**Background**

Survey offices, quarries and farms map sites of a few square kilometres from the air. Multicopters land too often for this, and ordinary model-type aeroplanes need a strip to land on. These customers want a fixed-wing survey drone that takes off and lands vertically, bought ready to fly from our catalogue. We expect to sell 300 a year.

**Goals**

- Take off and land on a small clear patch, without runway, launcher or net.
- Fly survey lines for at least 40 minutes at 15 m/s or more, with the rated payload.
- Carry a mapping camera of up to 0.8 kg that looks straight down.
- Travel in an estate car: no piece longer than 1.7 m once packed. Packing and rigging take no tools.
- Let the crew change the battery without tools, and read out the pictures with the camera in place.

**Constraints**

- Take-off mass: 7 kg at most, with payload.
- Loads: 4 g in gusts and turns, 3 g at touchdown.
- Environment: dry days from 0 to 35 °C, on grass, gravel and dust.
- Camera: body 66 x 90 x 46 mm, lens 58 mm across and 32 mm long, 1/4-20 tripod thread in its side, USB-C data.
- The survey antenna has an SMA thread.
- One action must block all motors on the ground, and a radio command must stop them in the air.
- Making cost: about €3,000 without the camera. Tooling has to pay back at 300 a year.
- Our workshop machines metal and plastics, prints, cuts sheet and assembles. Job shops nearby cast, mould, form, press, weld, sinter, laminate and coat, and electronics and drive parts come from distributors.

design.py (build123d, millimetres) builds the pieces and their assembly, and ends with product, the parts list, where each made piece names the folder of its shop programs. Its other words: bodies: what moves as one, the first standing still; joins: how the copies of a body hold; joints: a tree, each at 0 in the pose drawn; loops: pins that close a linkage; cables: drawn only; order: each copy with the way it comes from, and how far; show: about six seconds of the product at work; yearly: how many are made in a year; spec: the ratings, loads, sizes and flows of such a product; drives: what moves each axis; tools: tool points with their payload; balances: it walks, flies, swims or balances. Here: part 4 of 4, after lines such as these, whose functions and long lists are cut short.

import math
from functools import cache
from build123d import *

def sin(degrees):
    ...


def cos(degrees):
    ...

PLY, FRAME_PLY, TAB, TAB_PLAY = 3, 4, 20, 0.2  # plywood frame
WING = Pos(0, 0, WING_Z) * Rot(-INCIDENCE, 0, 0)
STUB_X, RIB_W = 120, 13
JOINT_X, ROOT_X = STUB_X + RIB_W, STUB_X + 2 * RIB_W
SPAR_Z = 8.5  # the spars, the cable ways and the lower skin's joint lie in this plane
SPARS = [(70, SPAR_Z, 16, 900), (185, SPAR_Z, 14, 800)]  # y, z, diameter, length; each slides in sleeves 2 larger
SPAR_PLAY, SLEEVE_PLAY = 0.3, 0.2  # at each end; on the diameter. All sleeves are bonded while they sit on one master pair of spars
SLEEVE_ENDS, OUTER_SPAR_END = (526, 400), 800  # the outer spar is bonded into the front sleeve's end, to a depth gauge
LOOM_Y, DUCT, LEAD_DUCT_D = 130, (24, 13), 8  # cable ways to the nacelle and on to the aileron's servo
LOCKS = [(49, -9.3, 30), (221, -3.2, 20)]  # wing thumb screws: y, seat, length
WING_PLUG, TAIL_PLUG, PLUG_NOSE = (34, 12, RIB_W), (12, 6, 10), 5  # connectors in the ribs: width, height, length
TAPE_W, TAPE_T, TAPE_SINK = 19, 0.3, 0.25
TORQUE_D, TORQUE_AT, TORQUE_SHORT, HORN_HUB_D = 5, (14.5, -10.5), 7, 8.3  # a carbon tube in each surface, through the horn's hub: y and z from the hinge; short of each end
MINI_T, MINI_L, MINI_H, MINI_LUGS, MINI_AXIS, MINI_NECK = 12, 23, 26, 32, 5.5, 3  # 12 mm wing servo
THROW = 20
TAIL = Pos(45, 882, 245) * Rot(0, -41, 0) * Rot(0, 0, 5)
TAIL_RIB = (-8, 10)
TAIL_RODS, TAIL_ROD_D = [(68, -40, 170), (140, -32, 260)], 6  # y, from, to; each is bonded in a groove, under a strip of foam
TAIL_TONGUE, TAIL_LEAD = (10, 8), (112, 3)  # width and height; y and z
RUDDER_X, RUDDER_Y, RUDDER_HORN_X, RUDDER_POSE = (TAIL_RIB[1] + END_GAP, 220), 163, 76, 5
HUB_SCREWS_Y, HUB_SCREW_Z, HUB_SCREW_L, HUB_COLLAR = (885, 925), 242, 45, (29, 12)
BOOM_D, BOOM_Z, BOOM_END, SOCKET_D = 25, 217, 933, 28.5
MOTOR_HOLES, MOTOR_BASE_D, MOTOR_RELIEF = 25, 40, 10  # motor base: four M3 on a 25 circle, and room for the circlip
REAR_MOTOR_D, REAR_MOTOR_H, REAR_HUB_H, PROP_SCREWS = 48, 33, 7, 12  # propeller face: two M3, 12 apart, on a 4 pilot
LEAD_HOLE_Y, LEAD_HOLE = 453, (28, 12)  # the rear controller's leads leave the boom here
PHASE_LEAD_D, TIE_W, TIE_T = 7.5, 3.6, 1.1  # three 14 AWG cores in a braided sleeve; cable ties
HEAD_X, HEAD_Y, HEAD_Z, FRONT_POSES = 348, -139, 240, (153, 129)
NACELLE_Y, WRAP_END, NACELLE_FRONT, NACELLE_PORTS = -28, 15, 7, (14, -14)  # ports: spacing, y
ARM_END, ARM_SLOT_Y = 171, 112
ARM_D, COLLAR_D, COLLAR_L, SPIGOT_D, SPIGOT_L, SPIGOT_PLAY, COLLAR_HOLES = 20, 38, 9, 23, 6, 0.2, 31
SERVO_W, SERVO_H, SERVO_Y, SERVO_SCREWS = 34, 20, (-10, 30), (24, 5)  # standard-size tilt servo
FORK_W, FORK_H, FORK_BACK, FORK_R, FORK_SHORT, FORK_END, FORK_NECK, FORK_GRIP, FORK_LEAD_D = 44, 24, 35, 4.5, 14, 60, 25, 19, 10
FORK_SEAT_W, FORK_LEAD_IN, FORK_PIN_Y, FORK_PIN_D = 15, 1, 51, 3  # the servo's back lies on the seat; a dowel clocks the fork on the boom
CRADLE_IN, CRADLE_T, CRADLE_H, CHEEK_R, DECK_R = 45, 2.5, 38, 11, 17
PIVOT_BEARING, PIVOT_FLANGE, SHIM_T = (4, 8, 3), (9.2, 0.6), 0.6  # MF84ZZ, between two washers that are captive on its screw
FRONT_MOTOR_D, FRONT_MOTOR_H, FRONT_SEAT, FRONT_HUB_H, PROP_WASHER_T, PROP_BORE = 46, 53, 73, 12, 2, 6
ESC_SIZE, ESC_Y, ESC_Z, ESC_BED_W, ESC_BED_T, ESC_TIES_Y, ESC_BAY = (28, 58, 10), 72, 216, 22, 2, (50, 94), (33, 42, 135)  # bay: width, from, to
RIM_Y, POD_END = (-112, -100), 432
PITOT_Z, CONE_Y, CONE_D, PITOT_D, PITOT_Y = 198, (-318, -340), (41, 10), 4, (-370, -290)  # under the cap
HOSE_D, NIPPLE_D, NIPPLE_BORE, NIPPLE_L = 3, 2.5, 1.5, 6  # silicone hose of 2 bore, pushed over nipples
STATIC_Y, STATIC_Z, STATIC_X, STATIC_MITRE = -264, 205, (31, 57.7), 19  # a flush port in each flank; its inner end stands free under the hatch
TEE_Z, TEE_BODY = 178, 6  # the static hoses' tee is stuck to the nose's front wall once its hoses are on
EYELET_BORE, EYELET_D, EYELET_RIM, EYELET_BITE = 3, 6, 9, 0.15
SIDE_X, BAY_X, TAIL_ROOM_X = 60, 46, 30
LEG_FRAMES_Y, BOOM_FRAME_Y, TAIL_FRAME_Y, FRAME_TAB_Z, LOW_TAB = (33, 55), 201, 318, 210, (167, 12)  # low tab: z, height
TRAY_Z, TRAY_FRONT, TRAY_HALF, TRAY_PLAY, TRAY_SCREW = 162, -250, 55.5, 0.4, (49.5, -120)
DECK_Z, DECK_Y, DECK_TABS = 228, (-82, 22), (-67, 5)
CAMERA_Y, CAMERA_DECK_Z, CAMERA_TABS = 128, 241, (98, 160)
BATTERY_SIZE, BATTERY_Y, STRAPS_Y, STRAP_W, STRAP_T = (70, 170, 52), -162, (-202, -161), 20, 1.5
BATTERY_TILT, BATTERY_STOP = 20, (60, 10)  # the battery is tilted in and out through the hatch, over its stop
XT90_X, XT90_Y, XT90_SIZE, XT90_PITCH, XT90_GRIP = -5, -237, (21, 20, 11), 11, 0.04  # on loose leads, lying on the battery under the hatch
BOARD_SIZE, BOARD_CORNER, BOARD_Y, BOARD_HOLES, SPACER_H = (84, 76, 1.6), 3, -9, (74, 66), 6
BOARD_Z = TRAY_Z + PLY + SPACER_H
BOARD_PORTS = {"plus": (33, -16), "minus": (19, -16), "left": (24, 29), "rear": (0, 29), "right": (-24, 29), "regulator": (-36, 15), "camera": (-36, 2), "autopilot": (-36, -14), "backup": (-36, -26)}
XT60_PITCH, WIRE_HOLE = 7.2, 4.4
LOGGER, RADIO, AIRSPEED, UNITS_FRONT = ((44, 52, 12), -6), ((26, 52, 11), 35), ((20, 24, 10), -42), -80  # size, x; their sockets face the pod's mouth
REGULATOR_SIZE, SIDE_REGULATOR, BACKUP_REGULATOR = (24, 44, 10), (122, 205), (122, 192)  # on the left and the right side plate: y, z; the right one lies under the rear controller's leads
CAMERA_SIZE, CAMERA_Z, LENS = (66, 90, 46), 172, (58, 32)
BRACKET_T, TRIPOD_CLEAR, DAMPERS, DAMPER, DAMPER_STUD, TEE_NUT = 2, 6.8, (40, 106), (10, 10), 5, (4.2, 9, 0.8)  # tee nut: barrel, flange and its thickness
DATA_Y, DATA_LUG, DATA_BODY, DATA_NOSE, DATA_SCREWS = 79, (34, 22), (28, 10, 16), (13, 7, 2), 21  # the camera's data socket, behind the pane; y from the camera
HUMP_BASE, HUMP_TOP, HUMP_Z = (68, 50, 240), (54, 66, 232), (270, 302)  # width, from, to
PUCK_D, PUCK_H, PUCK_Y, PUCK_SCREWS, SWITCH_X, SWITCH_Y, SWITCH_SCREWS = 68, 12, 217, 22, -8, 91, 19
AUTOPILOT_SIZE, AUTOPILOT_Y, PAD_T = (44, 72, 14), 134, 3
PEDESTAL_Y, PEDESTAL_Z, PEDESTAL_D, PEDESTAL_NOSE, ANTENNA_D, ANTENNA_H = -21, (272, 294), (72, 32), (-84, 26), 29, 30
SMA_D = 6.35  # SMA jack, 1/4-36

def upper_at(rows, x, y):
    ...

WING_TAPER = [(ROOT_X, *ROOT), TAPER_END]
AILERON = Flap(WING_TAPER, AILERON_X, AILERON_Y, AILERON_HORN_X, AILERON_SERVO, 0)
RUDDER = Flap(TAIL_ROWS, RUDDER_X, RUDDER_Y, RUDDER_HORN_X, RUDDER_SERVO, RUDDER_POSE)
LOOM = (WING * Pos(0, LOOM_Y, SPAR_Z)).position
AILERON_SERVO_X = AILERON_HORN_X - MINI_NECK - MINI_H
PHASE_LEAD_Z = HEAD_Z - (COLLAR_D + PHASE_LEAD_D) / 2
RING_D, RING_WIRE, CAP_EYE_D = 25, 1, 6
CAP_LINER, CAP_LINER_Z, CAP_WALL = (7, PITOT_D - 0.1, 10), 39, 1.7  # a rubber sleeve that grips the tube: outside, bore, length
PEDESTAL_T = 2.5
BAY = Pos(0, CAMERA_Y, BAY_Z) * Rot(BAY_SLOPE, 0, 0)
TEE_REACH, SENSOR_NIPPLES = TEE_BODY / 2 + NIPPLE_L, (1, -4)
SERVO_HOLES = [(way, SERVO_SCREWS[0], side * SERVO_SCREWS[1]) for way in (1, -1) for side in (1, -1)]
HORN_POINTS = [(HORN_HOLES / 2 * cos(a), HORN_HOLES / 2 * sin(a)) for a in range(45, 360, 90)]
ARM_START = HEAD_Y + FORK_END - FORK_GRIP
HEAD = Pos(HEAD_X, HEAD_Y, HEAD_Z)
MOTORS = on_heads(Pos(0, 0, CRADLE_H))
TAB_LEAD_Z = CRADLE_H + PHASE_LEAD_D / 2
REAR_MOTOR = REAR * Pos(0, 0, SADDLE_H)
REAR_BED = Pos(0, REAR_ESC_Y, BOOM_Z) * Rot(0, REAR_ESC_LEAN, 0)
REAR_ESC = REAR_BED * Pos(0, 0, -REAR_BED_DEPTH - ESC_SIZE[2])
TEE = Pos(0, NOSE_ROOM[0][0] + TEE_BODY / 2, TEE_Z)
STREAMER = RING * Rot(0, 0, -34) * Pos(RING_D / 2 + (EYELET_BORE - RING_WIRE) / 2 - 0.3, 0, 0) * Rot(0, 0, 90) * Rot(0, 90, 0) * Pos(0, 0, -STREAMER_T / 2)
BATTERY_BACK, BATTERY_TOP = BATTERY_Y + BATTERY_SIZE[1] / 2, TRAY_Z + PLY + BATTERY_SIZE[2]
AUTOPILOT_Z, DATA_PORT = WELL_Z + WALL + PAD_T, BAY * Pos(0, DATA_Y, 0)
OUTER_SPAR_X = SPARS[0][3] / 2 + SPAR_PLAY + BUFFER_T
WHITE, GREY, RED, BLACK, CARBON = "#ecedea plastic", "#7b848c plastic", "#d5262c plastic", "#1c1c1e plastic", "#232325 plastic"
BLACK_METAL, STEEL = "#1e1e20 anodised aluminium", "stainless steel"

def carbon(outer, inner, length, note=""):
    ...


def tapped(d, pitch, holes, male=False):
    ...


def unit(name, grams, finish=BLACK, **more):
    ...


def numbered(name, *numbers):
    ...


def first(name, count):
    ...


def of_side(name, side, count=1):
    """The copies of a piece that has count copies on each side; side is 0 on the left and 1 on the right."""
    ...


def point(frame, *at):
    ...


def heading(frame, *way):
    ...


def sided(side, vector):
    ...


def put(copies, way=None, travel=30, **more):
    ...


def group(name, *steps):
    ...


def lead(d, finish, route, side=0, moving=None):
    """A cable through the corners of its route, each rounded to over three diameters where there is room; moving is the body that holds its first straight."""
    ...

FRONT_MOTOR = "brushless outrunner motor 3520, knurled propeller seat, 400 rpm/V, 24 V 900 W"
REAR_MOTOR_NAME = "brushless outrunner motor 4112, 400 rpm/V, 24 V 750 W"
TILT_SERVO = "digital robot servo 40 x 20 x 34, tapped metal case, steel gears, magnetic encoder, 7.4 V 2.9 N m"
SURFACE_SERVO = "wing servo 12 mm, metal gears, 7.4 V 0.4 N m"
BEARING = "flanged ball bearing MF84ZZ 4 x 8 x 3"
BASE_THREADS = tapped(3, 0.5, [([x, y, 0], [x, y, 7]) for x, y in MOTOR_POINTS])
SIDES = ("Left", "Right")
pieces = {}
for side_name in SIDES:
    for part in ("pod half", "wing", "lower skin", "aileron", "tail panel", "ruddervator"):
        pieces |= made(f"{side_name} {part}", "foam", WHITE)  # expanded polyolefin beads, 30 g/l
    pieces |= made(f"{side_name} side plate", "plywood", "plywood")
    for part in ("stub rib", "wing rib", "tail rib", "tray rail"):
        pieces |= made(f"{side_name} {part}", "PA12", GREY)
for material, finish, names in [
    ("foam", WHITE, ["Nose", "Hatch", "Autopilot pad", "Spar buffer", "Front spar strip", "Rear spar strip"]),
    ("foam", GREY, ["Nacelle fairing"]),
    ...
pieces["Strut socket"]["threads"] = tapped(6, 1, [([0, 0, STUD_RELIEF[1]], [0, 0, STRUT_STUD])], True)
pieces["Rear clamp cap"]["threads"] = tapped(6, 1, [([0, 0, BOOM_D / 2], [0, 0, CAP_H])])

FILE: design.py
# Every screw has a nylon locking patch on its thread
for standard, names in {
    "ISO7380 M3x6": ["Damper screw", "Pane screw", "Puck screw", "Horn screw", "Tray screw", "Socket screw"], "ISO7380 M3x8": ["Rim screw", "Tail screw"], "ISO7380 M3x10": ["Cover screw", "Servo screw", "Pedestal screw"],
    "ISO7380 M3x14": ["Collar screw"], "ISO7380 M3x16": ["Board screw"], f"ISO4762 M3x{HUB_SCREW_L}": ["Hub screw"], "ISO7380 M4x8": ["Pivot screw"], "ISO7045 M2x4": ["Switch screw"],
    "ISO4762 M3x8": ["Front motor screw", "Boom lock screw"], "ISO4762 M3x10": ["Rear motor screw"], "ISO4762 M3x14": ["Clamp screw", "Propeller screw"], "ISO4762 M4x35": ["Leg screw"],
    "ISO10511 M3": ["Board nut"], "ISO10511 M4": ["Leg nut"], "ISO7040 M6": ["Propeller nut"], "ISO7089 M4": ["Leg washer"], "MAGNET 6x3": ["Magnet", "Rim magnet"], f"ISO2338 {FORK_PIN_D}x{FORK_H}": ["Housing dowel"],
    "INSERT M3x4": ["Pane insert", "Cover insert", "Rim insert", "Collar insert", "Hub insert", "Tray insert", "Saddle insert", "Pedestal insert"], "INSERT M4x6": ["Lock insert"],
}.items():
    pieces |= {piece: {"bought": standard} for piece in names}
for piece in ("Cover screw", "Pedestal screw", "Servo screw", "Collar screw", "Clamp screw", "Front motor screw", "Hub screw"):
    pieces[piece]["finish"] = "blackened steel"
for end, (_, _, diameter, spar_length), sleeve_end, (_, rod_start, rod_end), (_, _, screw_length) in zip(("Front", "Rear"), SPARS, SLEEVE_ENDS, TAIL_RODS, LOCKS):
    pieces |= {f"{end} spar": carbon(diameter, diameter - 2, spar_length, ", chamfered"), f"{end} pod sleeve": carbon(diameter + 2, diameter + SLEEVE_PLAY, 2 * JOINT_X),
               f"{end} wing sleeve": carbon(diameter + 2, diameter + SLEEVE_PLAY, sleeve_end - JOINT_X), f"{end} tail spar": carbon(TAIL_ROD_D, TAIL_ROD_D - 2, rod_end - rod_start),
               f"{end} thumb screw": unit(f"knurled thumb screw DIN 464 M4x{screw_length} with locking patch", 9, STEEL, material="stainless steel 304", threads=tapped(4, 0.7, [([0, 0, 0], [0, 0, -screw_length])], True))}
pieces |= {
    "Outer spar": carbon(SPARS[0][2], SPARS[0][2] - 2, OUTER_SPAR_END - OUTER_SPAR_X, ", chamfered"),
    **{f"{name} torque tube": carbon(TORQUE_D, TORQUE_D - 1, flap.tube_length, ", wrapped at 45 degrees") for name, flap in (("Aileron", AILERON), ("Rudder", RUDDER))},
    "Tail boom": carbon(BOOM_D, BOOM_D - 2, BOOM_END - BOOM_FRAME_Y - FRAME_PLY, ", drilled"),
    "Front boom": carbon(ARM_D, ARM_D - 2, ARM_END - ARM_START, ", drilled"),
    "Front stator": unit(FRONT_MOTOR, 110, BLACK_METAL, threads=BASE_THREADS),
    "Front bell": unit(FRONT_MOTOR, 95, BLACK_METAL, threads=tapped(6, 1, [([0, 0, FRONT_SEAT + 8], [0, 0, FRONT_SEAT + FRONT_HUB_H + PROP_WASHER_T + 8])], True)),
    "Rear stator": unit(REAR_MOTOR_NAME, 90, BLACK_METAL, threads=BASE_THREADS),
    "Rear bell": unit(REAR_MOTOR_NAME, 60, BLACK_METAL, threads=tapped(3, 0.5, [([0, y, REAR_MOTOR_H], [0, y, REAR_MOTOR_H - 7]) for y in (PROP_SCREWS / 2, -PROP_SCREWS / 2)])),
    "Left propeller": unit("three-blade propeller 14 x 8 inch, anticlockwise", 48, "#333535 plastic", material="PA6-GF30"),
    "Right propeller": unit("three-blade propeller 14 x 8 inch, clockwise", 48, "#333535 plastic", material="PA6-GF30"),
    "Rear propeller": unit("two-blade carbon propeller 18 x 6.1 inch, clockwise", 30, "#4a4d4c plastic", material="carbon fibre"),
    "Propeller washer": unit("aluminium propeller washer 6 x 20 x 2", 2, BLACK_METAL, material="aluminium 6061-T6"),
    "Propeller plate": unit("aluminium propeller cover plate, holes 12 apart", 2, "aluminium", material="aluminium 6061-T6"),
    "Tilt servo": unit(TILT_SERVO, 58, threads=tapped(3, 0.5, [([way * SERVO_W / 2, y, z], [way * (SERVO_W / 2 - 7), y, z]) for way, y, z in SERVO_HOLES])),
    "Tilt horn": unit(TILT_SERVO, 6, "aluminium", threads=tapped(3, 0.5, [([CRADLE_IN / 2, y, z], [SERVO_W / 2 + 0.3, y, z]) for y, z in HORN_POINTS])),
    "Pivot bearing outer": unit(BEARING, 0.4, STEEL, material="stainless steel 420"),
    "Pivot bearing inner": unit(BEARING, 0.2, STEEL, material="stainless steel 420"),
    "Pivot shim": unit(f"captive washer for M4, 5.5 x {SHIM_T}", 0.05, STEEL, material="stainless steel 304"),
    "Surface servo": unit(SURFACE_SERVO, 15),
    "Servo arm": unit(SURFACE_SERVO, 1),
    "Keeper": unit("push-on retaining clip for 2 mm wire", 0.1, STEEL, material="stainless steel 304"),
    "Aileron tape": unit(f"glass-fibre hinge tape {TAPE_W} wide, long", 3, WHITE, material="fabric", flexible=True),
    "Rudder tape": unit(f"glass-fibre hinge tape {TAPE_W} wide, short", 1, WHITE, material="fabric", flexible=True),
    "Speed controller": unit("brushless speed controller 6S 60 A with brake, its current limit set to 40 A", 48),
    "Controller tie": unit(f"cable tie {TIE_W} x 140", 0.5, material="PA6"),
    "Cradle tie": unit(f"cable tie {TIE_W} x 100", 0.3, material="PA6"),
    "Boom tie": unit(f"heat-stabilised cable tie {TIE_W} x 200", 0.7, material="PA6"),
    "Lead tie": unit(f"cable tie {TIE_W} x 200", 0.7, material="PA6"),
    "Battery": unit("lithium polymer battery 6S 22.2 V 11 Ah with protection board and thermistor", 1290, "#b8323c plastic"),
    "Battery strap": unit(f"hook-and-loop strap {STRAP_W} wide", 5, "#2a2a30 fabric", material="fabric"),
    "Battery socket": unit("XT90-S anti-spark connector 90 A", 8, material="PA6"),
    "Battery plug": unit("XT90 connector 90 A", 7, material="PA6"),
    "Wing socket": unit("wing connector socket, 2 x 60 A and 5 signal contacts", 10, material="PA6"),
    "Wing plug": unit("wing connector plug, 2 x 60 A and 5 signal contacts", 10, material="PA6"),
    "Tail socket": unit("keyed servo connector socket, 3 x 3 A", 1, material="PA6"),
    "Tail plug": unit("keyed servo connector plug, 3 x 3 A", 1, material="PA6"),
    "Board spacer": unit(f"nylon spacer 3.2 x 6 x {SPACER_H}", 0.2, WHITE, material="PA6"),
    "Autopilot": unit("autopilot with inertial sensors, barometer and 14 outputs, 5 V 2.5 W, with a backup supply from its servo rail", 45),
    "GNSS logger": unit("RTK GNSS receiver with raw data logger, 5 V 1 W", 25),
    "Radio": unit("telemetry and control radio with built-in aerial, 5 V 2 W", 20),
    "Servo regulator": unit("switching regulator 6S to 7.4 V 10 A with overvoltage cut-off and output diode", 22),
    "Airspeed sensor": unit("differential pressure sensor, 5 V", 5),
    "Pitot tube": unit(f"pitot tube for total pressure, {PITOT_D} x {PITOT_Y[1] - PITOT_Y[0]}, with a nipple for 2 mm hose", 4, "aluminium", material="aluminium 6061-T6"),
    "Hose tee": unit("tee for 2 mm hose", 0.3, WHITE, material="PA6"),
    "Cap liner": unit("rubber sleeve {1:g} x {0:g} x {2:g}".format(*CAP_LINER), 0.3, "black rubber", material="rubber EPDM"),
    "Boom grommet": unit("oval rubber grommet for a slot {} x {}".format(*LEAD_HOLE), 0.4, "black rubber", material="rubber EPDM"),
    "Streamer ring": unit(f"split ring {RING_D} x {RING_WIRE}", 0.4, STEEL, material="stainless steel 304"),
    "Eyelet": unit(f"brass eyelet {EYELET_BORE} x {EYELET_D}", 0.2, "brass", material="brass C260", set=True),
    "GNSS puck": unit("GNSS and compass puck, 5 V", 36, "#3a3a3a plastic", threads=tapped(3, 0.5, [([x, 0, 0], [x, 0, 6]) for x in (PUCK_SCREWS / 2, -PUCK_SCREWS / 2)])),
    "Helical antenna": unit("helical multi-band GNSS antenna, SMA", 18, "#2c2c2c plastic", threads=tapped(SMA_D, 0.706, [([0, 0, 2], [0, 0, 8])])),
    "Jack nut": unit("brass nut 1/4-36, 8 across flats", 0.3, "brass", material="brass C360", threads=tapped(SMA_D, 0.706, [([0, 0, 0], [0, 0, 1.6])])),
    "Antenna jack": unit("SMA bulkhead jack", 4, "brass", material="brass C360", threads=tapped(SMA_D, 0.706, [([0, 0, 0], [0, 0, PEDESTAL_T + 6.5])], True)),
    "Arming switch": unit("slide switch 30 V 0.5 A", 2, "#b8323c plastic", threads=tapped(2, 0.4, [([x, 0, 0], [x, 0, -2]) for x in (SWITCH_SCREWS / 2, -SWITCH_SCREWS / 2)])),
    "Camera": unit("mapping camera 24 MP with 25 mm lens, 12 to 26 V 4 W", 420, threads=tapped(6.35, 1.27, [([CAMERA_SIZE[0] / 2, 0, CAMERA_SIZE[2] / 2], [CAMERA_SIZE[0] / 2 - 8, 0, CAMERA_SIZE[2] / 2])])),
    "Data socket": unit("USB-C panel socket, potted on its extension lead", 12, threads=tapped(3, 0.5, [([x, 0, DATA_NOSE[2]], [x, 0, DATA_NOSE[2] + 6]) for x in (DATA_SCREWS / 2, -DATA_SCREWS / 2)])),
    "Tripod screw": unit("camera screw 1/4-20 x 8", 4, STEEL, material="stainless steel 304", threads=tapped(6.35, 1.27, [([0, 0, 0], [0, 0, -8])], True)),
    "Camera damper": unit("rubber bobbin mount {} x {}, M3 stud and M3 hole".format(*DAMPER), 3, "black rubber",
                          threads=tapped(3, 0.5, [([0, 0, 0], [0, 0, 5])]) + tapped(3, 0.5, [([0, 0, DAMPER[1]], [0, 0, DAMPER[1] + DAMPER_STUD])], True)),
    "Damper nut": unit("pronged tee nut M3 for plywood", 0.6, "zinc steel", material="steel DC01", threads=tapped(3, 0.5, [([0, 0, 0.2 - PLY], [0, 0, TEE_NUT[2]])])),
}

PX, MX, PY, MY, PZ, MZ = [1, 0, 0], [-1, 0, 0], [0, 1, 0], [0, -1, 0], [0, 0, 1], [0, 0, -1]
WING_UP, WING_DOWN, BAY_DOWN = heading(WING, 0, 0, 1), heading(WING, 0, 0, -1), heading(BAY, 0, 0, -1)
CAP_AWAY = 200
FROM_BAY = [[0, 15, 0], [0, 0, -50]]
FRAME_PLATES, SIDE_PLATES = [*first("Leg frame", 2), "Boom frame-1", "Tail frame-1", "Radio deck-1", "Camera deck-1"], [f"{side_name} side plate-1" for side_name in SIDES]
bodies = {"frame": [], "rear rotor": ["Rear bell-1", "Rear propeller-1", "Propeller plate-1", *first("Propeller screw", 2)], "pitot cap": ["Pitot cap-1", "Cap liner-1", "Streamer ring-1", "Streamer-1", "Eyelet-1"]}
joints = [{"name": "rear rotor", "type": "hinge", "on": "frame", "moves": "rear rotor", "at": point(REAR_MOTOR, 0, 0, 15), "axis": MZ},
          {"name": "pitot cap", "type": "slide", "on": "frame", "moves": "pitot cap", "at": [0, CONE_Y[1], PITOT_Z], "axis": MY, "range": [0, CAP_AWAY], "loose": True, "holds_by": ["Cap liner-1", "Pitot tube-1"]}]
# Rotors: each lifts 20 N in the hover at about 0.5 N m and 21 A, and an estimated 36 to 38 N at its peak torque and 38 A. Servos are rated as their makers do, near stall;
# in flight the tilt servos give 0.7 N m at most and the surface servos 0.15.
drives = [{"joint": "rear rotor", "by": ["Rear stator-1", "Rear bell-1"], "rated": 0.6, "peak": 0.9, "speed": 36000}]
loops = []
# The units on the radio deck are held by hook-and-loop tape, the others and the autopilot's pad by adhesive tape and surface servos by hot melt, so that they peel off: "glue"
glued = [*((plate, side_plate) for plate in FRAME_PLATES for side_plate in SIDE_PLATES), ("Boom socket-1", "Boom frame-1"), ("Tail frame-1", "Boom socket-1"), ("Tail boom-1", "Boom socket-1"),
         ("Left pod half-1", "Right pod half-1"), ("Battery stop-1", "Battery tray-1"), ("Servo regulator-1", SIDE_PLATES[0]), ("Servo regulator-2", SIDE_PLATES[1]), ("Speed controller-3", "Controller bed-1"), ("Autopilot pad-1", "Autopilot tray-1"),
         ("Autopilot-1", "Autopilot pad-1"), *((f"{box}-1", "Radio deck-1") for box in ("GNSS logger", "Radio", "Airspeed sensor")), ("Nose-1", "Nose rim-1"), ("Pitot tube-1", "Nose cone-1"),
         *((part, "Nose-1") for part in ("Nose cone-1", "Hose tee-1", *first("Static port", 2))), ("Rim magnet-1", "Pod rim-1"), ("Rim magnet-2", "Nose rim-1"),
         ("Hatch window-1", "Hatch-1"), *((f"Magnet-{k}", "Nose-1" if k < 4 else "Hatch-1") for k in range(1, 7)), ("Rear strut-1", "Strut socket-1"), ("Rear foot-1", "Rear strut-1"),
         *((part, "Tail boom-1") for part in ("Boom plug-1", "Boom grommet-1", "Hub collar-1", "Controller bed-1")), ("Cap liner-1", "Pitot cap-1"), ("Strut socket-1", "Rear clamp cap-1")]  # the socket with threadlocker
# The knurled inserts are melted in, and the battery plug is pushed in by hand: "press"
pressed = [("Battery plug-1", "Battery socket-1"),
           *((copy, host) for name, count, host in (("Pane insert", 4, "Bay frame-1"), ("Cover insert", 4, "Autopilot tray-1"), ("Rim insert", 2, "Nose rim-1"), ("Hub insert", 4, "Tail hub-1"),
                                                    ("Pedestal insert", 2, "Pedestal base-1"), ("Damper nut", 4, "Camera deck-1")) for copy in first(name, count))]
# The straps are drawn tight round battery and tray, and close by hook and loop: "tie"
other_joins = [*([f"Magnet-{k}", f"Magnet-{k + 3}", "magnet"] for k in (1, 2, 3)), [*first("Rim magnet", 2), "magnet"], *([strap, "Battery-1", "tie"] for strap in first("Battery strap", 2)), ["Battery socket-1", "Battery-1", "rests"],
               ["Streamer ring-1", "Pitot cap-1", "linked"], ["Streamer ring-1", "Eyelet-1", "linked"], ["Eyelet-1", "Streamer-1", "crimp"], ["Rear motor saddle-1", "Tail boom-1", "clamp"], ["Rear clamp cap-1", "Tail boom-1", "clamp"],
               *([tie, "Speed controller-3", "tie"] for tie in first("Boom tie", 2))]
pod_steps, tail_steps, wing_steps = [], [], []


def linkage(side, name, panel, flap, k, host, surface, kind):
    """Bodies, joints and steps of one control surface; k numbers its servo, arm and horn."""
    tape, rod, torque_tube = (f"{kind} {part}-{side + 1}" for part in ("tape", "pushrod", "torque tube"))
    case, arm, horn, keepers = f"Surface servo-{k}", f"Servo arm-{k}", f"Control horn-{k}", numbered("Keeper", 2 * k - 1, 2 * k)
    hinge = panel * flap.frame
    axis, out, inward = heading(hinge, 1, 0, 0), sided(side, heading(hinge, 1, 0, 0)), sided(side, heading(hinge, -1, 0, 0))
    axis = [axis[0], -axis[1], -axis[2]] if side else axis
    up, down, aft = (sided(side, heading(hinge, *way)) for way in (PZ, MZ, PY))
    bodies.update({name: [surface, horn, torque_tube], f"{name} servo": [arm], f"{name} rod": [rod, *keepers]})
    joints.extend([{"name": f"{name} servo", "type": "hinge", "on": "frame", "moves": f"{name} servo", "at": sided(side, point(panel * flap.shaft, 0, 0, 0)), "axis": axis, "range": [-THROW - flap.pose, THROW - flap.pose]},
                   {"name": f"{name} rod", "type": "hinge", "on": f"{name} servo", "moves": f"{name} rod", "at": sided(side, point(panel * flap.rod, 0, 0, 0)), "axis": axis},
                   {"name": name, "type": "hinge", "on": "frame", "moves": name, "at": sided(side, point(hinge, 0, 0, 0)), "axis": axis, "flexes": tape}])
    loops.append({"between": [f"{name} rod", name], "at": sided(side, point(panel * flap.rod, 0, flap.rod_length, 0)), "axis": axis})
    drives.append({"joint": f"{name} servo", "by": [case, arm], "rated": 0.3, "peak": 0.4, "speed": 400})
    glued.extend([(case, host), (horn, surface), (horn, torque_tube), (torque_tube, surface), (tape, host), (tape, surface)])
    other_joins.extend([keeper, rod, "clamp"] for keeper in keepers)
    along_tube = sided(side, heading(panel * flap.swung * flap.tube, *MX))
    return [put([case, arm], down, 40), group(f"{name} horn", put(torque_tube), put(horn, along_tube, 10 - flap.ends[0])), group(name, put(surface), put(f"@{name} horn", down, 20)),
            put(f"@{name}", aft, 80), put(tape, up, 20), put(rod, out, 15), put(keepers, inward, 10)]


for side, side_name in enumerate(SIDES):
    lower, k = side_name.lower(), side + 1
    out, inward = sided(side, PX), sided(side, MX)
    half, wing, panel = f"{side_name} pod half-1", f"{side_name} wing-1", f"{side_name} tail panel-1"
    stub_rib, wing_rib, tail_rib = (f"{side_name} {rib} rib-1" for rib in ("stub", "wing", "tail"))
    sleeves, rods, strips = ([f"Front {part}-{k}", f"Rear {part}-{k}"] for part in ("wing sleeve", "tail spar", "spar strip"))
    skin, nose, fairing, saddle, esc = f"{side_name} lower skin-1", f"Nacelle nose-{k}", f"Nacelle fairing-{k}", f"Boom saddle-{k}", f"Speed controller-{k}"
    shims, servo_screws, ties = of_side("Pivot shim", side, 2), of_side("Servo screw", side, 4), of_side("Controller tie", side, 2)
    bodies[f"{lower} head"] = [*(f"{part}-{k}" for part in ("Motor cradle", "Cradle tie", "Tilt horn", "Pivot bearing outer", "Front stator")), *of_side("Horn screw", side, 4), *of_side("Front motor screw", side, 4)]
    bodies[f"{lower} rotor"] = [f"{side_name} propeller-1", *(f"{part}-{k}" for part in ("Front bell", "Propeller washer", "Propeller nut"))]
    joints += [{"name": f"{lower} tilt", "type": "hinge", "on": "frame", "moves": f"{lower} head", "at": sided(side, point(HEAD, 0, 0, 0)), "axis": PX, "range": [-15, 90]},
               {"name": f"{lower} rotor", "type": "hinge", "on": f"{lower} head", "moves": f"{lower} rotor", "at": point(MOTORS[side], 0, 0, 25), "axis": MZ if side else PZ}]
    drives += [{"joint": f"{lower} tilt", "by": [f"Tilt servo-{k}", f"Tilt horn-{k}"], "rated": 2.5, "peak": 2.9, "speed": 300},
               {"joint": f"{lower} rotor", "by": [f"Front stator-{k}", f"Front bell-{k}"], "rated": 0.6, "peak": 0.9, "speed": 42000}]
    glued += [*((part, half) for part in (SIDE_PLATES[side], "Tail frame-1", "Tail boom-1", "Front pod sleeve-1", "Rear pod sleeve-1", stub_rib, "Pod rim-1", "Bay frame-1", "Autopilot tray-1", "Pedestal base-1")),
              *((sleeve, host) for sleeve in ("Front pod sleeve-1", "Rear pod sleeve-1") for host in (stub_rib, SIDE_PLATES[side])), (f"Wing socket-{k}", stub_rib), (f"Wing plug-{k}", wing_rib),
              *((part, wing) for part in (wing_rib, skin, nose, fairing, f"Saddle cap-{k}")), *((tube, host) for tube in (*sleeves, f"Outer spar-{k}") for host in (wing, skin)),
              *((sleeve, host) for sleeve in sleeves for host in (wing_rib, saddle)), (f"Outer spar-{k}", sleeves[0]), (f"Spar buffer-{k}", f"Outer spar-{k}"), (f"Saddle cap-{k}", saddle),
              (fairing, skin), (fairing, nose), (esc, saddle), (f"{side_name} tray rail-1", SIDE_PLATES[side]), *((f"Front boom-{k}", host) for host in (saddle, f"Boom collar-{k}", f"Tilt housing-{k}")),
              *((part, panel) for part in (tail_rib, *rods, *strips)), *((rod, tail_rib) for rod in rods),
              (f"Tail plug-{k}", tail_rib), (f"Tail socket-{k}", "Tail hub-1"), (f"Pivot bearing outer-{k}", f"Motor cradle-{k}")]  # the bearing with retaining compound
    pressed += [(f"Housing dowel-{k}", f"Tilt housing-{k}"),
                *((insert, host) for name, count, host in (("Lock insert", 2, wing_rib), ("Collar insert", 3, nose), ("Saddle insert", 1, saddle), ("Tray insert", 1, f"{side_name} tray rail-1")) for insert in of_side(name, side, count))]
    other_joins += [*([tie, esc, "tie"] for tie in ties), [f"Lead tie-{k}", f"Boom collar-{k}", "tie"], [f"Cradle tie-{k}", f"Motor cradle-{k}", "tie"]]
    pod_steps += [put(stub_rib, out, 30), put(f"Wing socket-{k}", out, 20), put(f"Front leg-{k}", out, 90), put(of_side("Leg washer", side, 2), MY, 200), put(of_side("Leg screw", side, 2), MY, 200),
                  put(of_side("Leg washer", side + 2, 2), path=FROM_BAY), put(of_side("Leg nut", side, 2), path=FROM_BAY)]
    along_tail, to_hub, tail_up, tail_down = (sided(side, heading(TAIL, *way)) for way in (PX, MX, PZ, MZ))
    tail_steps += [group(f"{lower} tail root", put(tail_rib), put(rods, along_tail, 60), put(f"Tail plug-{k}", to_hub, 20)),  # the rib sets the spars' pitch
                   group(f"{lower} tail", put(panel), put(f"@{lower} tail root", tail_down, 30), put(strips, tail_down, 15),
                         *linkage(side, f"{lower} ruddervator", TAIL, RUDDER, k + 2, panel, f"{side_name} ruddervator-1", "Rudder")),
                   put(f"Tail socket-{k}", along_tail, 20), put(f"@{lower} tail", along_tail, 60), put(f"Tail screw-{k}", tail_up, 20)]
    aileron_steps = linkage(side, f"{lower} aileron", WING, AILERON, k, wing, f"{side_name} aileron-1", "Aileron")
    wing_steps += [group(f"{lower} nacelle nose", put(nose), put(of_side("Collar insert", side, 3), MY, 10), put(f"Boom collar-{k}", MY, 20), put(of_side("Collar screw", side, 3), MY, 20)),
                   group(f"{lower} saddle", put(saddle), put(f"Saddle insert-{k}", MZ, 10)),
                   group(f"{lower} motor", put(f"Motor cradle-{k}"), put([f"Front stator-{k}", f"Front bell-{k}"], PZ, 20), put(of_side("Front motor screw", side, 4), MZ, 60),
                         put(f"Cradle tie-{k}", in_place="tied")),
                   group(f"{lower} pivot", put(f"Pivot screw-{k}"), put(shims[1], PX, 12), put([f"Pivot bearing outer-{k}", f"Pivot bearing inner-{k}"], PX, 12), put(shims[0], PX, 12)),
                   group(f"{lower} tilt head", put(f"Tilt housing-{k}"), put([f"Tilt servo-{k}", f"Tilt horn-{k}"], MY, 50), put(servo_screws[:2], PX, 15), put(servo_screws[2:], MX, 15),
                         put(f"@{lower} motor", PZ, 40), put(of_side("Horn screw", side, 4), PX, 12), put(f"@{lower} pivot", MX, 15)),
                   group(f"{lower} root", put(wing_rib), put(of_side("Lock insert", side, 2), WING_UP, 15), put(f"Wing plug-{k}", inward, 20)),
                   group(f"{lower} wing", put(wing), put(f"@{lower} saddle", WING_DOWN, 40), put(f"Outer spar-{k}", WING_DOWN, 30), put(f"Spar buffer-{k}", WING_DOWN, 30), put(sleeves, inward, 410),
                         put(f"@{lower} root", inward, 30), put(skin, WING_DOWN, 50), put(f"Saddle cap-{k}", WING_UP, 20), *aileron_steps, put(f"Front boom-{k}", MY, 220), put(f"Boom lock screw-{k}", MZ, 25),
                         put(f"@{lower} nacelle nose", MY, 130), put(esc, MZ, 30), put(ties, in_place="tied"), put(fairing, MZ, 60),
                         put(f"@{lower} tilt head", MY, 50), put(f"Housing dowel-{k}", MZ, 30), put(f"Lead tie-{k}", in_place="tied")),
                   put(f"@{lower} wing", out, 500), put([f"Front thumb screw-{k}", f"Rear thumb screw-{k}"], WING_DOWN, 40),
                   put(f"{side_name} propeller-1", PZ, 30), put(f"Propeller washer-{k}", PZ, 20), put(f"Propeller nut-{k}", PZ, 20)]

order = [
    group("tray", put("Battery tray-1"), put("Battery stop-1", PZ, 10), put(first("Board spacer", 4), PZ, 10), put("Power board-1", PZ, 20), put(first("Board screw", 4), PZ, 25), put(first("Board nut", 4), MZ, 15)),
    group("camera deck", put("Camera deck-1"), put(first("Damper nut", 4), PZ, 10)),
    group("boom mount", put("Boom frame-1"), put("Boom socket-1", PY, 20), put("Tail frame-1", PY, 130)),
    *(group(f"{name.lower()} side", put(SIDE_PLATES[k]), put(f"{name} tray rail-1", sided(k, MX), 20), put(f"Tray insert-{k + 1}", PZ, 15), *more)
      for k, (name, more) in enumerate(zip(SIDES, ([put("Servo regulator-1", MX, 20)], [put("Servo regulator-2", PX, 20)])))),
    put("@right side"), put([*first("Leg frame", 2), "Radio deck-1"], PX, 140), put("@camera deck", PX, 140), put("@boom mount", PX, 140), put("@left side", PX, 50),
    put("Right pod half-1", MX, 90), put("Left pod half-1", PX, 90), put(["Front pod sleeve-1", "Rear pod sleeve-1"], PX, 280), *pod_steps, put(["Front spar-1", "Rear spar-1"], PX, 620),
    group("pod rim", put("Pod rim-1"), put("Rim magnet-1", MY, 15)), put("@pod rim", MY, 40), put("@tray", MY, 170), put(first("Tray screw", 2), PZ, 15), put(first("Camera damper", 4), MZ, 130),
    group("bay frame", put("Bay frame-1"), put(first("Pane insert", 4), BAY_DOWN, 10), put("Data socket-1", heading(BAY, *PZ), 15), put(first("Socket screw", 2), BAY_DOWN, 10)),
    put("@bay frame", MZ, 40),
    group("camera", put("Camera bracket-1"), put("Camera-1", MX, 80), put("Tripod screw-1", PX, 15)), put("@camera", MZ, 130), put(first("Damper screw", 4), MZ, 130),
    put("Belly pane-1", BAY_DOWN, 30), put(first("Pane screw", 4), BAY_DOWN, 20),
    group("autopilot", put("Autopilot tray-1"), put(first("Cover insert", 4), PZ, 15), put("Autopilot pad-1", PZ, 20), put("Autopilot-1", PZ, 20)), put("@autopilot", PZ, 30),
    group("cover", put("Top cover-1"), put("GNSS puck-1", PZ, 15), put(first("Puck screw", 2), MZ, 40), put("Arming switch-1", MZ, 40), put(first("Switch screw", 2), PZ, 10)), put("@cover", PZ, 30), put(first("Cover screw", 4), PZ, 20),
    group("pedestal base", put("Pedestal base-1"), put(first("Pedestal insert", 2), PZ, 10)), put("@pedestal base", PZ, 20),
    group("pedestal", put("Pedestal-1"), put("Antenna jack-1", MZ, 30), put("Jack nut-1", PZ, 15), put("Helical antenna-1", PZ, 15)), put("@pedestal", PZ, 20), put(first("Pedestal screw", 2), PZ, 20),
    put(["GNSS logger-1", "Radio-1", "Airspeed sensor-1"], MY, 100),
    put("Tail boom-1", PY, 240), put("Boom grommet-1", MX, 15), put("Boom plug-1", PY, 65), put("Hub collar-1", PY, 135),
    put("Controller bed-1", heading(REAR_BED, *MZ), 15), put("Speed controller-3", heading(REAR_BED, *MZ), 15), put(first("Boom tie", 2), in_place="tied"),
    group("rear motor", put("Rear motor saddle-1"), put(["Rear stator-1", "Rear bell-1"], PZ, 20), put(first("Rear motor screw", 4), MZ, 30)), put("@rear motor", PZ, 30),
    group("rear cap", put("Rear clamp cap-1"), put("Strut socket-1", MZ, 15)), put("@rear cap", MZ, 30), put(first("Clamp screw", 4), MZ, 30), put("Rear strut-1", MZ, 30), put("Rear foot-1", MZ, 30),
    group("hub", put("Tail hub-1"), put(first("Hub insert", 2), MZ, 15), put("Hub insert-3", heading(TAIL, *PZ), 10), put("Hub insert-4", sided(1, heading(TAIL, *PZ)), 10)), put("@hub", PY, 130), put(first("Hub screw", 2), PZ, 55),
    *tail_steps, put("Rear propeller-1", PZ, 20), put("Propeller plate-1", PZ, 15), put(first("Propeller screw", 2), PZ, 20),
    *wing_steps,
    group("pitot", put("Nose cone-1"), put("Pitot tube-1", PY, 90)),
    group("nose", put("Nose rim-1"), put("Rim insert-1", PX, 10), put("Rim insert-2", MX, 10), put("Rim magnet-2", PY, 10), put("Nose-1", MY, 20), put(first("Magnet", 3), PZ, 15), put("@pitot", MY, 40),
          put("Static port-1", PX, 35), put("Static port-2", MX, 35), put("Hose tee-1", PY, 190)), put("@nose", MY, 150), put("Rim screw-1", PX, 15), put("Rim screw-2", MX, 15),
    put("Battery-1", [0, -round(cos(BATTERY_TILT), 5), round(sin(BATTERY_TILT), 5)], 260, turn={"at": [0, BATTERY_BACK, TRAY_Z + PLY + FRAME_PLY], "axis": MX, "angle": BATTERY_TILT}),
    put(first("Battery strap", 2), in_place="threaded"), group("battery plug", put("Battery socket-1"), put("Battery plug-1", MY, 15)), put("@battery plug", PZ, 50),
    group("hatch", put("Hatch-1"), put("Hatch window-1", PZ, 20), put(numbered("Magnet", 4, 5, 6), MZ, 15)), put("@hatch", PZ, 40),
    group("streamer", put("Streamer-1"), put("Eyelet-1", heading(STREAMER, *MZ), 10)), group("cap", put("Pitot cap-1"), put("Cap liner-1", PY, 55)),
    put("@cap", MY, 60), put("Streamer ring-1", in_place="threaded"), put("@streamer", along="Streamer ring-1"),
]


# Rails
#   22.2 V, 43 A in the hover, limited to 90 A by the autopilot: battery with its own cut-out, XT90 pair under the hatch (the hard disconnect), 10 AWG pair, power board with its shunts and surge diode.
#     Three XT60 outputs, 12 AWG pairs: through the 60 A wing connectors to speed controllers 1 and 2 in the nacelles, and through the tail boom to controller 3 under the rear rotor. Each controller limits its own
#     branch to 40 A; no fuse lies in the feed of a lift motor. It drives its motor through a three-phase lead of 14 AWG with bullet plugs, senses it by back-EMF and brakes it electrically.
#     The camera has an output of its own, behind a 1 A fuse. Its memory is read out through the USB-C socket in the belly, with the camera in place.
#   7.4 V, 10 A: two servo regulators, each fed through its own 6.3 A fuse and able to carry the load alone, joined behind their output diodes
#     at the autopilot's servo rail, which is also its backup supply; from there with the pulses to the two tilt servos
#     (3 A peak each, own encoders) and the four surface servos (1 A peak each), through the connectors in the wing and tail ribs.
#   5 V, 3 A, loaded with 1.3: the power board's converter, with the voltage and current signals, to the autopilot; from its ports to the GNSS logger, GNSS puck, radio and airspeed sensor.
#   Servo leads have three cores (supply, return, pulses), and the sensors' leads four to six; each is drawn as one cable, without its plugs
#   Every lead of the power board lies in a loop, so that it is plugged with the tray drawn out.
#   Stop: the arming switch on the autopilot's safety input blocks all motor signals, and so does the stop command over the radio.
def port(name, across_by=0):
    x, y = BOARD_PORTS[name]
    return x + across_by, y + BOARD_Y, BOARD_Z + BOARD_SIZE[2]


def rise(name, z, across_by=0):
    x, y, board = port(name, across_by)
    return [(x, y, board), (x, y, z)]


def riser(x, y, low, high=AUTOPILOT_Z + 2.5):
    """Up through the camera deck and the tray into the autopilot's side."""
    return [(x, y, low), (x, y, high), (math.copysign(AUTOPILOT_SIZE[0] / 2, x), y, high)]


def into_rear_controller(x):
    return [point(REAR_ESC, x, y - ESC_SIZE[1] / 2, ESC_SIZE[2] / 2) for y in (-7, 0)]


def tray_loop(name, x, y):
    """From a small plug of the power board forward beside the battery, and back."""
    return [*rise(name, 184), (x, y, 184), (x, RIM_Y[1], 184), (x, RIM_Y[1], 203), (x, -5, 203)]


def deck_loop(x):
    """From a unit's socket back over its top."""
    return [(x, UNITS_FRONT, deck_middle), (x, UNITS_FRONT - 16, deck_middle), (x, UNITS_FRONT - 16, deck_middle + 16), (x, -45, deck_middle + 16)]


RED_WIRE, BLACK_WIRE, SIGNAL, HOSE = "red rubber", "black rubber", "#d08020 rubber", "white rubber"
battery_front, deck_middle, pin_z = BATTERY_Y - BATTERY_SIZE[1] / 2, DECK_Z + PLY + 6, BATTERY_TOP + XT90_SIZE[2] / 2
HOSE_LOOP = [(-214, 172), (-135, 172), (-135, 192), (-195, 192), (-195, 212), (-148, 212), (-112, deck_middle - 1)]  # slack that lets the nose come off
BEHIND_CAMERA = BOOM_FRAME_Y - 8  # leads cross the camera bay here, clear of the bracket and its screws
LOOP_Y, beside_boom, esc_back = -50, ARM_D / 2 + 3.8, ESC_Y + ESC_SIZE[1] / 2
cables = []

for pole, colour, way in (("plus", RED_WIRE, 1), ("minus", BLACK_WIRE, -1)):
    x, turn_y, run_z, rear_z = XT90_X + way * XT90_PITCH / 2, -198.5 - 2.7 * way, 192 - 3 * way, 210.5 + 2.5 * way
    cables += [lead(5, colour, [(x, battery_front, 190), (x, battery_front - 18.5, 190), (x, battery_front - 18.5, pin_z), (x, XT90_Y + 8 - XT90_SIZE[1], pin_z)]),
               lead(5, colour, [(x, XT90_Y + XT90_SIZE[1], pin_z), (x, turn_y, pin_z), (45, turn_y, pin_z + 3), (45, turn_y, run_z - 1), (43, -64, run_z), *rise(pole, run_z)[::-1]]),
               lead(4.5, colour, [*rise("rear", rear_z, way * XT60_PITCH / 2), (way * XT60_PITCH / 2, LOOP_Y, rear_z), (-35, LOOP_Y, rear_z), (-35, 22, rear_z), (-46, 42, rear_z), (-46, 62, rear_z),
                                  (6 - SIDE_X, 82, rear_z), *((x, y, rear_z + 2.5) for x, y in ((6 - SIDE_X, BEHIND_CAMERA), (0, BEHIND_CAMERA), (0, 260))),
                                  *((x, LEAD_HOLE_Y + y, BOOM_Z + 2.3 * way) for x, y in ((0, -12), (-20 - way, 12 + 1.5 * way))), *into_rear_controller(-2 - 3 * way)])]
    for side in (0, 1):
        pin, run_z, loom_y = way * (-1) ** side * XT60_PITCH / 2, 221 + 2.5 * way, LOOM.Y - 5.5 - 2.5 * way
        cables += [lead(4.5, colour, [*rise("left", run_z, pin), (port("left", pin)[0], LOOP_Y, run_z), (56, LOOP_Y, run_z), (56, 0, run_z), (44, 28, run_z), (44, loom_y, run_z), (44, loom_y, LOOM.Z), (STUB_X, loom_y, LOOM.Z)], side),
                   lead(4.5, colour, [*(point(WING, x, LOOM_Y - 4.5 - 2.5 * way, SPAR_Z) for x in (ROOT_X, HEAD_X - beside_boom)),
                                      (HEAD_X - beside_boom + 1, LOOM.Y - 5.5 - 2.5 * way, ESC_Z + 5 + 2.4 * way), (HEAD_X - 10, esc_back, ESC_Z + 5 + 2.4 * way)], side)]
for side, side_name in enumerate(SIDES):
    cables += [lead(4, SIGNAL, [*riser(32, LOOM.Y + 5, LOOM.Z)[:0:-1], *((x, LOOM.Y + 5, LOOM.Z) for x in (44, STUB_X))], side),
               lead(2, SIGNAL, [*(point(WING, x, LOOM_Y + 2, SPAR_Z + 1) for x in (ROOT_X, HEAD_X + beside_boom)), (HEAD_X + beside_boom, LOOM_Y, ESC_Z + 5), (HEAD_X + 10, esc_back, ESC_Z + 5)], side),
               lead(2.5, SIGNAL, [*(point(WING, x, LOOM_Y + 2, SPAR_Z + 4) for x in (ROOT_X, HEAD_X - 10)), point(WING, HEAD_X + beside_boom + 1, LOOM_Y - 3, SPAR_Z + 3), (HEAD_X + beside_boom, LOOM_Y - 3, HEAD_Z - 15),
                                  (HEAD_X, ARM_SLOT_Y + 8, HEAD_Z - 15), (HEAD_X, ARM_SLOT_Y - 10, HEAD_Z), (HEAD_X + 4, HEAD_Y + FORK_END + 20, HEAD_Z), (HEAD_X + 3.3, HEAD_Y + SERVO_Y[1], HEAD_Z)], side),
               lead(2.5, SIGNAL, [point(WING, x, y, SPAR_Z) for x, y in ((ROOT_X, LOOM_Y + 7), (HEAD_X + 2, LOOM_Y + 7), (HEAD_X + 22, LOOM_Y + 1), (AILERON_SERVO_X, LOOM_Y))], side),
               # The tail's leads end in plugs behind the boom, and their loops let the hub come off
               lead(2.5, SIGNAL, [*riser(34, 144, 237)[::-1], (34, 165, 237), (36, BEHIND_CAMERA, 227), (6, BEHIND_CAMERA, BOOM_Z + 6), (6, BOOM_END - 5, BOOM_Z + 6), (3, BOOM_END + 16, BOOM_Z + 7), (3, 1014, BOOM_Z + 7), (3, 1014, BOOM_Z - 9),
                                  (3, 956, BOOM_Z - 12), (17.5, 958, BOOM_Z - 1.5), (8, 978, BOOM_Z + 1), *(point(TAIL, x, *TAIL_LEAD) for x in (-34, TAIL_RIB[0] - TAIL_PLUG[2]))], side),
               lead(2.5, SIGNAL, [point(TAIL, TAIL_RIB[0] + TAIL_PLUG[2], *TAIL_LEAD), point(TAIL, RUDDER_HORN_X - MINI_NECK - MINI_H, TAIL_LEAD[0], -2)], side),
               lead(PHASE_LEAD_D, BLACK_WIRE, [*(point(HEAD, *at) for at in ((0, MOTOR_BASE_D / 2, TAB_LEAD_Z), (0, 70, TAB_LEAD_Z), (-26, 55, 9), (-46, 44, -58), (0, 72, -60))),
                                               *((HEAD_X, y, PHASE_LEAD_Z) for y in (-50, NACELLE_Y + 3)), *((HEAD_X, y, ESC_Z + 5) for y in (WRAP_END, ESC_Y - ESC_SIZE[1] / 2))], side, f"{side_name.lower()} head")]
cables += [
    lead(PHASE_LEAD_D, BLACK_WIRE, [*(point(REAR_ESC, -8, ESC_SIZE[1] / 2 + y, ESC_SIZE[2] / 2) for y in (0, 14)), *(point(REAR_MOTOR, x, y, 4) for x, y in ((-23, -27), (-13, -15)))]),
    lead(2, SIGNAL, [*riser(-39, 140, BOOM_Z + 2)[::-1], *((x, y, BOOM_Z + 2) for x, y in ((-39, BEHIND_CAMERA), (-7, BEHIND_CAMERA), (-7, 260))),
                     *((x, LEAD_HOLE_Y + y, BOOM_Z) for x, y in ((-7, -12), (-24, 7))), *into_rear_controller(-11)]),
    lead(3, BLACK_WIRE, [*tray_loop("regulator", -54, -14), (-46, 28, 191), (-46, 46, 191), (44, 46, 191), (46, 66, 200), (SIDE_X - 5, 84, SIDE_REGULATOR[1]), (SIDE_X - 5, SIDE_REGULATOR[0] - REGULATOR_SIZE[1] / 2, SIDE_REGULATOR[1])]),
    lead(3, RED_WIRE, [(SIDE_X - 5, 140, SIDE_REGULATOR[1] + REGULATOR_SIZE[0] / 2), (SIDE_X - 5, 140, 226), *riser(38, 140, 238)]),
    lead(3, BLACK_WIRE, [*tray_loop("backup", -40.5, -60)[:4], (-40.5, RIM_Y[1], 207), (-40.5, -30, 207), (-50, 0, 207), (-47, 28, 203), (-47, 62, 203),
                         (5 - SIDE_X, 84, BACKUP_REGULATOR[1]), (5 - SIDE_X, BACKUP_REGULATOR[0] - REGULATOR_SIZE[1] / 2, BACKUP_REGULATOR[1])]),
    lead(3, RED_WIRE, [(REGULATOR_SIZE[2] - SIDE_X, 124, 200), *riser(-38.5, 124, 200)]),
    lead(2.5, BLACK_WIRE, [*tray_loop("camera", -49.5, -30), (-44, 28, 197), (-44, 110, 197), (-CAMERA_SIZE[0] / 2, 110, 197)]),
    lead(3.5, BLACK_WIRE, [*(point(DATA_PORT, 0, 0, DATA_NOSE[2] + DATA_BODY[2] + z) for z in (0, 10)), *((0, CAMERA_Y + CAMERA_SIZE[1] / 2 + y, CAMERA_Z + 9) for y in (14, 0))]),
    lead(3, SIGNAL, [*tray_loop("autopilot", -45, -46), (-39, 30, 203), (-37, 72, 203), (-37, 94, 232), *riser(-37, 118, 232)]),
    lead(2.5, SIGNAL, [*deck_loop(AIRSPEED[1] + 7), (AIRSPEED[1] + 7, 20, deck_middle), *riser(AIRSPEED[1] + 7, 113, deck_middle)]),
    lead(2.5, SIGNAL, [*deck_loop(LOGGER[1] + 17), (LOGGER[1] + 20, 20, deck_middle), (33, 62, deck_middle), *riser(33, 113, deck_middle)]),
    lead(2.5, SIGNAL, [*deck_loop(RADIO[1] + 3), (RADIO[1] + 3, 20, deck_middle), *riser(RADIO[1] + 3, 117, deck_middle)]),
    lead(2.5, SIGNAL, riser(-31, 130, CAMERA_Z + CAMERA_SIZE[2])),
    lead(2.5, BLACK_WIRE, [*deck_loop(0)[:-1], (0, PEDESTAL_Y, deck_middle + 16), (0, PEDESTAL_Y, PEDESTAL_Z[1] - PEDESTAL_T - 8)]),
    lead(3, BLACK_WIRE, [(0, PUCK_Y - 14, HUMP_Z[1]), (0, PUCK_Y - 14, 292), (0, 130, 292), (20, 130, 292), (20, 196, 290), (0, 196, 284), (0, AUTOPILOT_Y + AUTOPILOT_SIZE[1] / 2, 284)]),  # the loops let the cover lift
    lead(2, SIGNAL, [(SWITCH_X, SWITCH_Y + 3.5, 295), (SWITCH_X, 150, 293), (-23, 150, 293), (-23, 76, 290), (-10, 76, 283), (-10, AUTOPILOT_Y - AUTOPILOT_SIZE[1] / 2, 283)]),
    # The pitot's hose is pushed on before the cone is bonded, the static ports' through the hatch. Each is drawn from the tip of its nipple
    *(lead(HOSE_D, HOSE, [*((x, STATIC_Y, STATIC_Z) for x in (STATIC_X[0], 20)), *(point(TEE, x, 0, 0) for x in (20, TEE_REACH))], side) for side in (0, 1)),
    *(lead(HOSE_D, HOSE, [*start, *((AIRSPEED[1] + x, y, z) for y, z in (*HOSE_LOOP, (UNITS_FRONT - NIPPLE_L, deck_middle - 1)))])
      for start, x in zip(([(0, PITOT_Y[1] + NIPPLE_L, PITOT_Z), (0, -274.5, PITOT_Z), (-39, -257, 213), (-41, -236, 198)],
                           [point(TEE, 0, TEE_REACH, 0), (0, -250, TEE_Z), (-41, -251, TEE_Z + 4)]), SENSOR_NIPPLES)),
]

ROTORS, TILTS = ("left rotor", "right rotor", "rear rotor"), ("left tilt", "right tilt")


def flight(front_turns, rear_turns, tilts, roll=0, pitch=0):
    return {**dict(zip(ROTORS, (360 * front_turns, 360 * front_turns, 360 * rear_turns))), **dict(zip(TILTS, tilts)), "left aileron servo": roll, "right aileron servo": -roll,
            "left ruddervator servo": pitch, "right ruddervator servo": pitch}


product = {
    "name": "Tilt-rotor VTOL survey drone",
    "yearly": 300,
    "pieces": pieces,
    "bodies": bodies,
    "joins": [*([*two, "glue"] for two in glued), *([*two, "press"] for two in pressed), *other_joins],
    "joints": joints,
    "loops": loops,
    "drives": drives,
    "tools": [{"on": "Camera-1", "at": [0, CAMERA_Y, CAMERA_Z - LENS[1]], "payload_kg": 0.8}],
    "balances": True,
    "cables": cables,
    "order": order,
    "show": [{"move": {"pitot cap": CAP_AWAY}, "seconds": 0.5},  # remove before flight
             {"move": flight(2, 2, (0, 0)), "seconds": 0.9, "steady": True},  # lift off
             {"move": flight(4, 4, (-15, 15)), "seconds": 0.8, "steady": True},  # yaw in the hover
             {"move": flight(6, 6, (45, 45), 0, -10), "seconds": 1.1, "steady": True},  # gather speed
             {"move": flight(8, 7, (90, 90), THROW, 15), "seconds": 1.1, "steady": True},  # cruise: the rear rotor stops
             {"move": flight(10, 7, (90, 90), -THROW, -20), "seconds": 1, "steady": True},  # turn onto the next survey line
             {"move": flight(13, 10, (0, 0)), "seconds": 1.2, "steady": True}],  # back to the hover, and land
    "spec": {"grams": 5500, "volts": 22.2,
             "loads": [{"on": "Motor cradle-1", "newtons": 36, "way": PZ}, {"on": "Rear motor saddle-1", "newtons": 38, "way": PZ},  # full thrust
                       {"on": "Battery-1", "newtons": 50, "way": MZ}, {"on": "Camera-1", "newtons": 32, "way": MZ},  # battery and rated payload at 4 g
                       {"on": "Left wing-1", "newtons": 90, "way": PZ, "at": point(WING, 500, SPARS[0][0], upper_at(WING_TAPER, 500, SPARS[0][0]))},  # one wing's lift at 4 g
                       {"on": "Leg frame-1", "newtons": 125, "way": MZ},  # with the weight, a landing at 3 g
                       {"joint": "left aileron servo", "newton_metres": 0.4}, {"joint": "left tilt", "newton_metres": 2.9}]},  # stalled servos
}
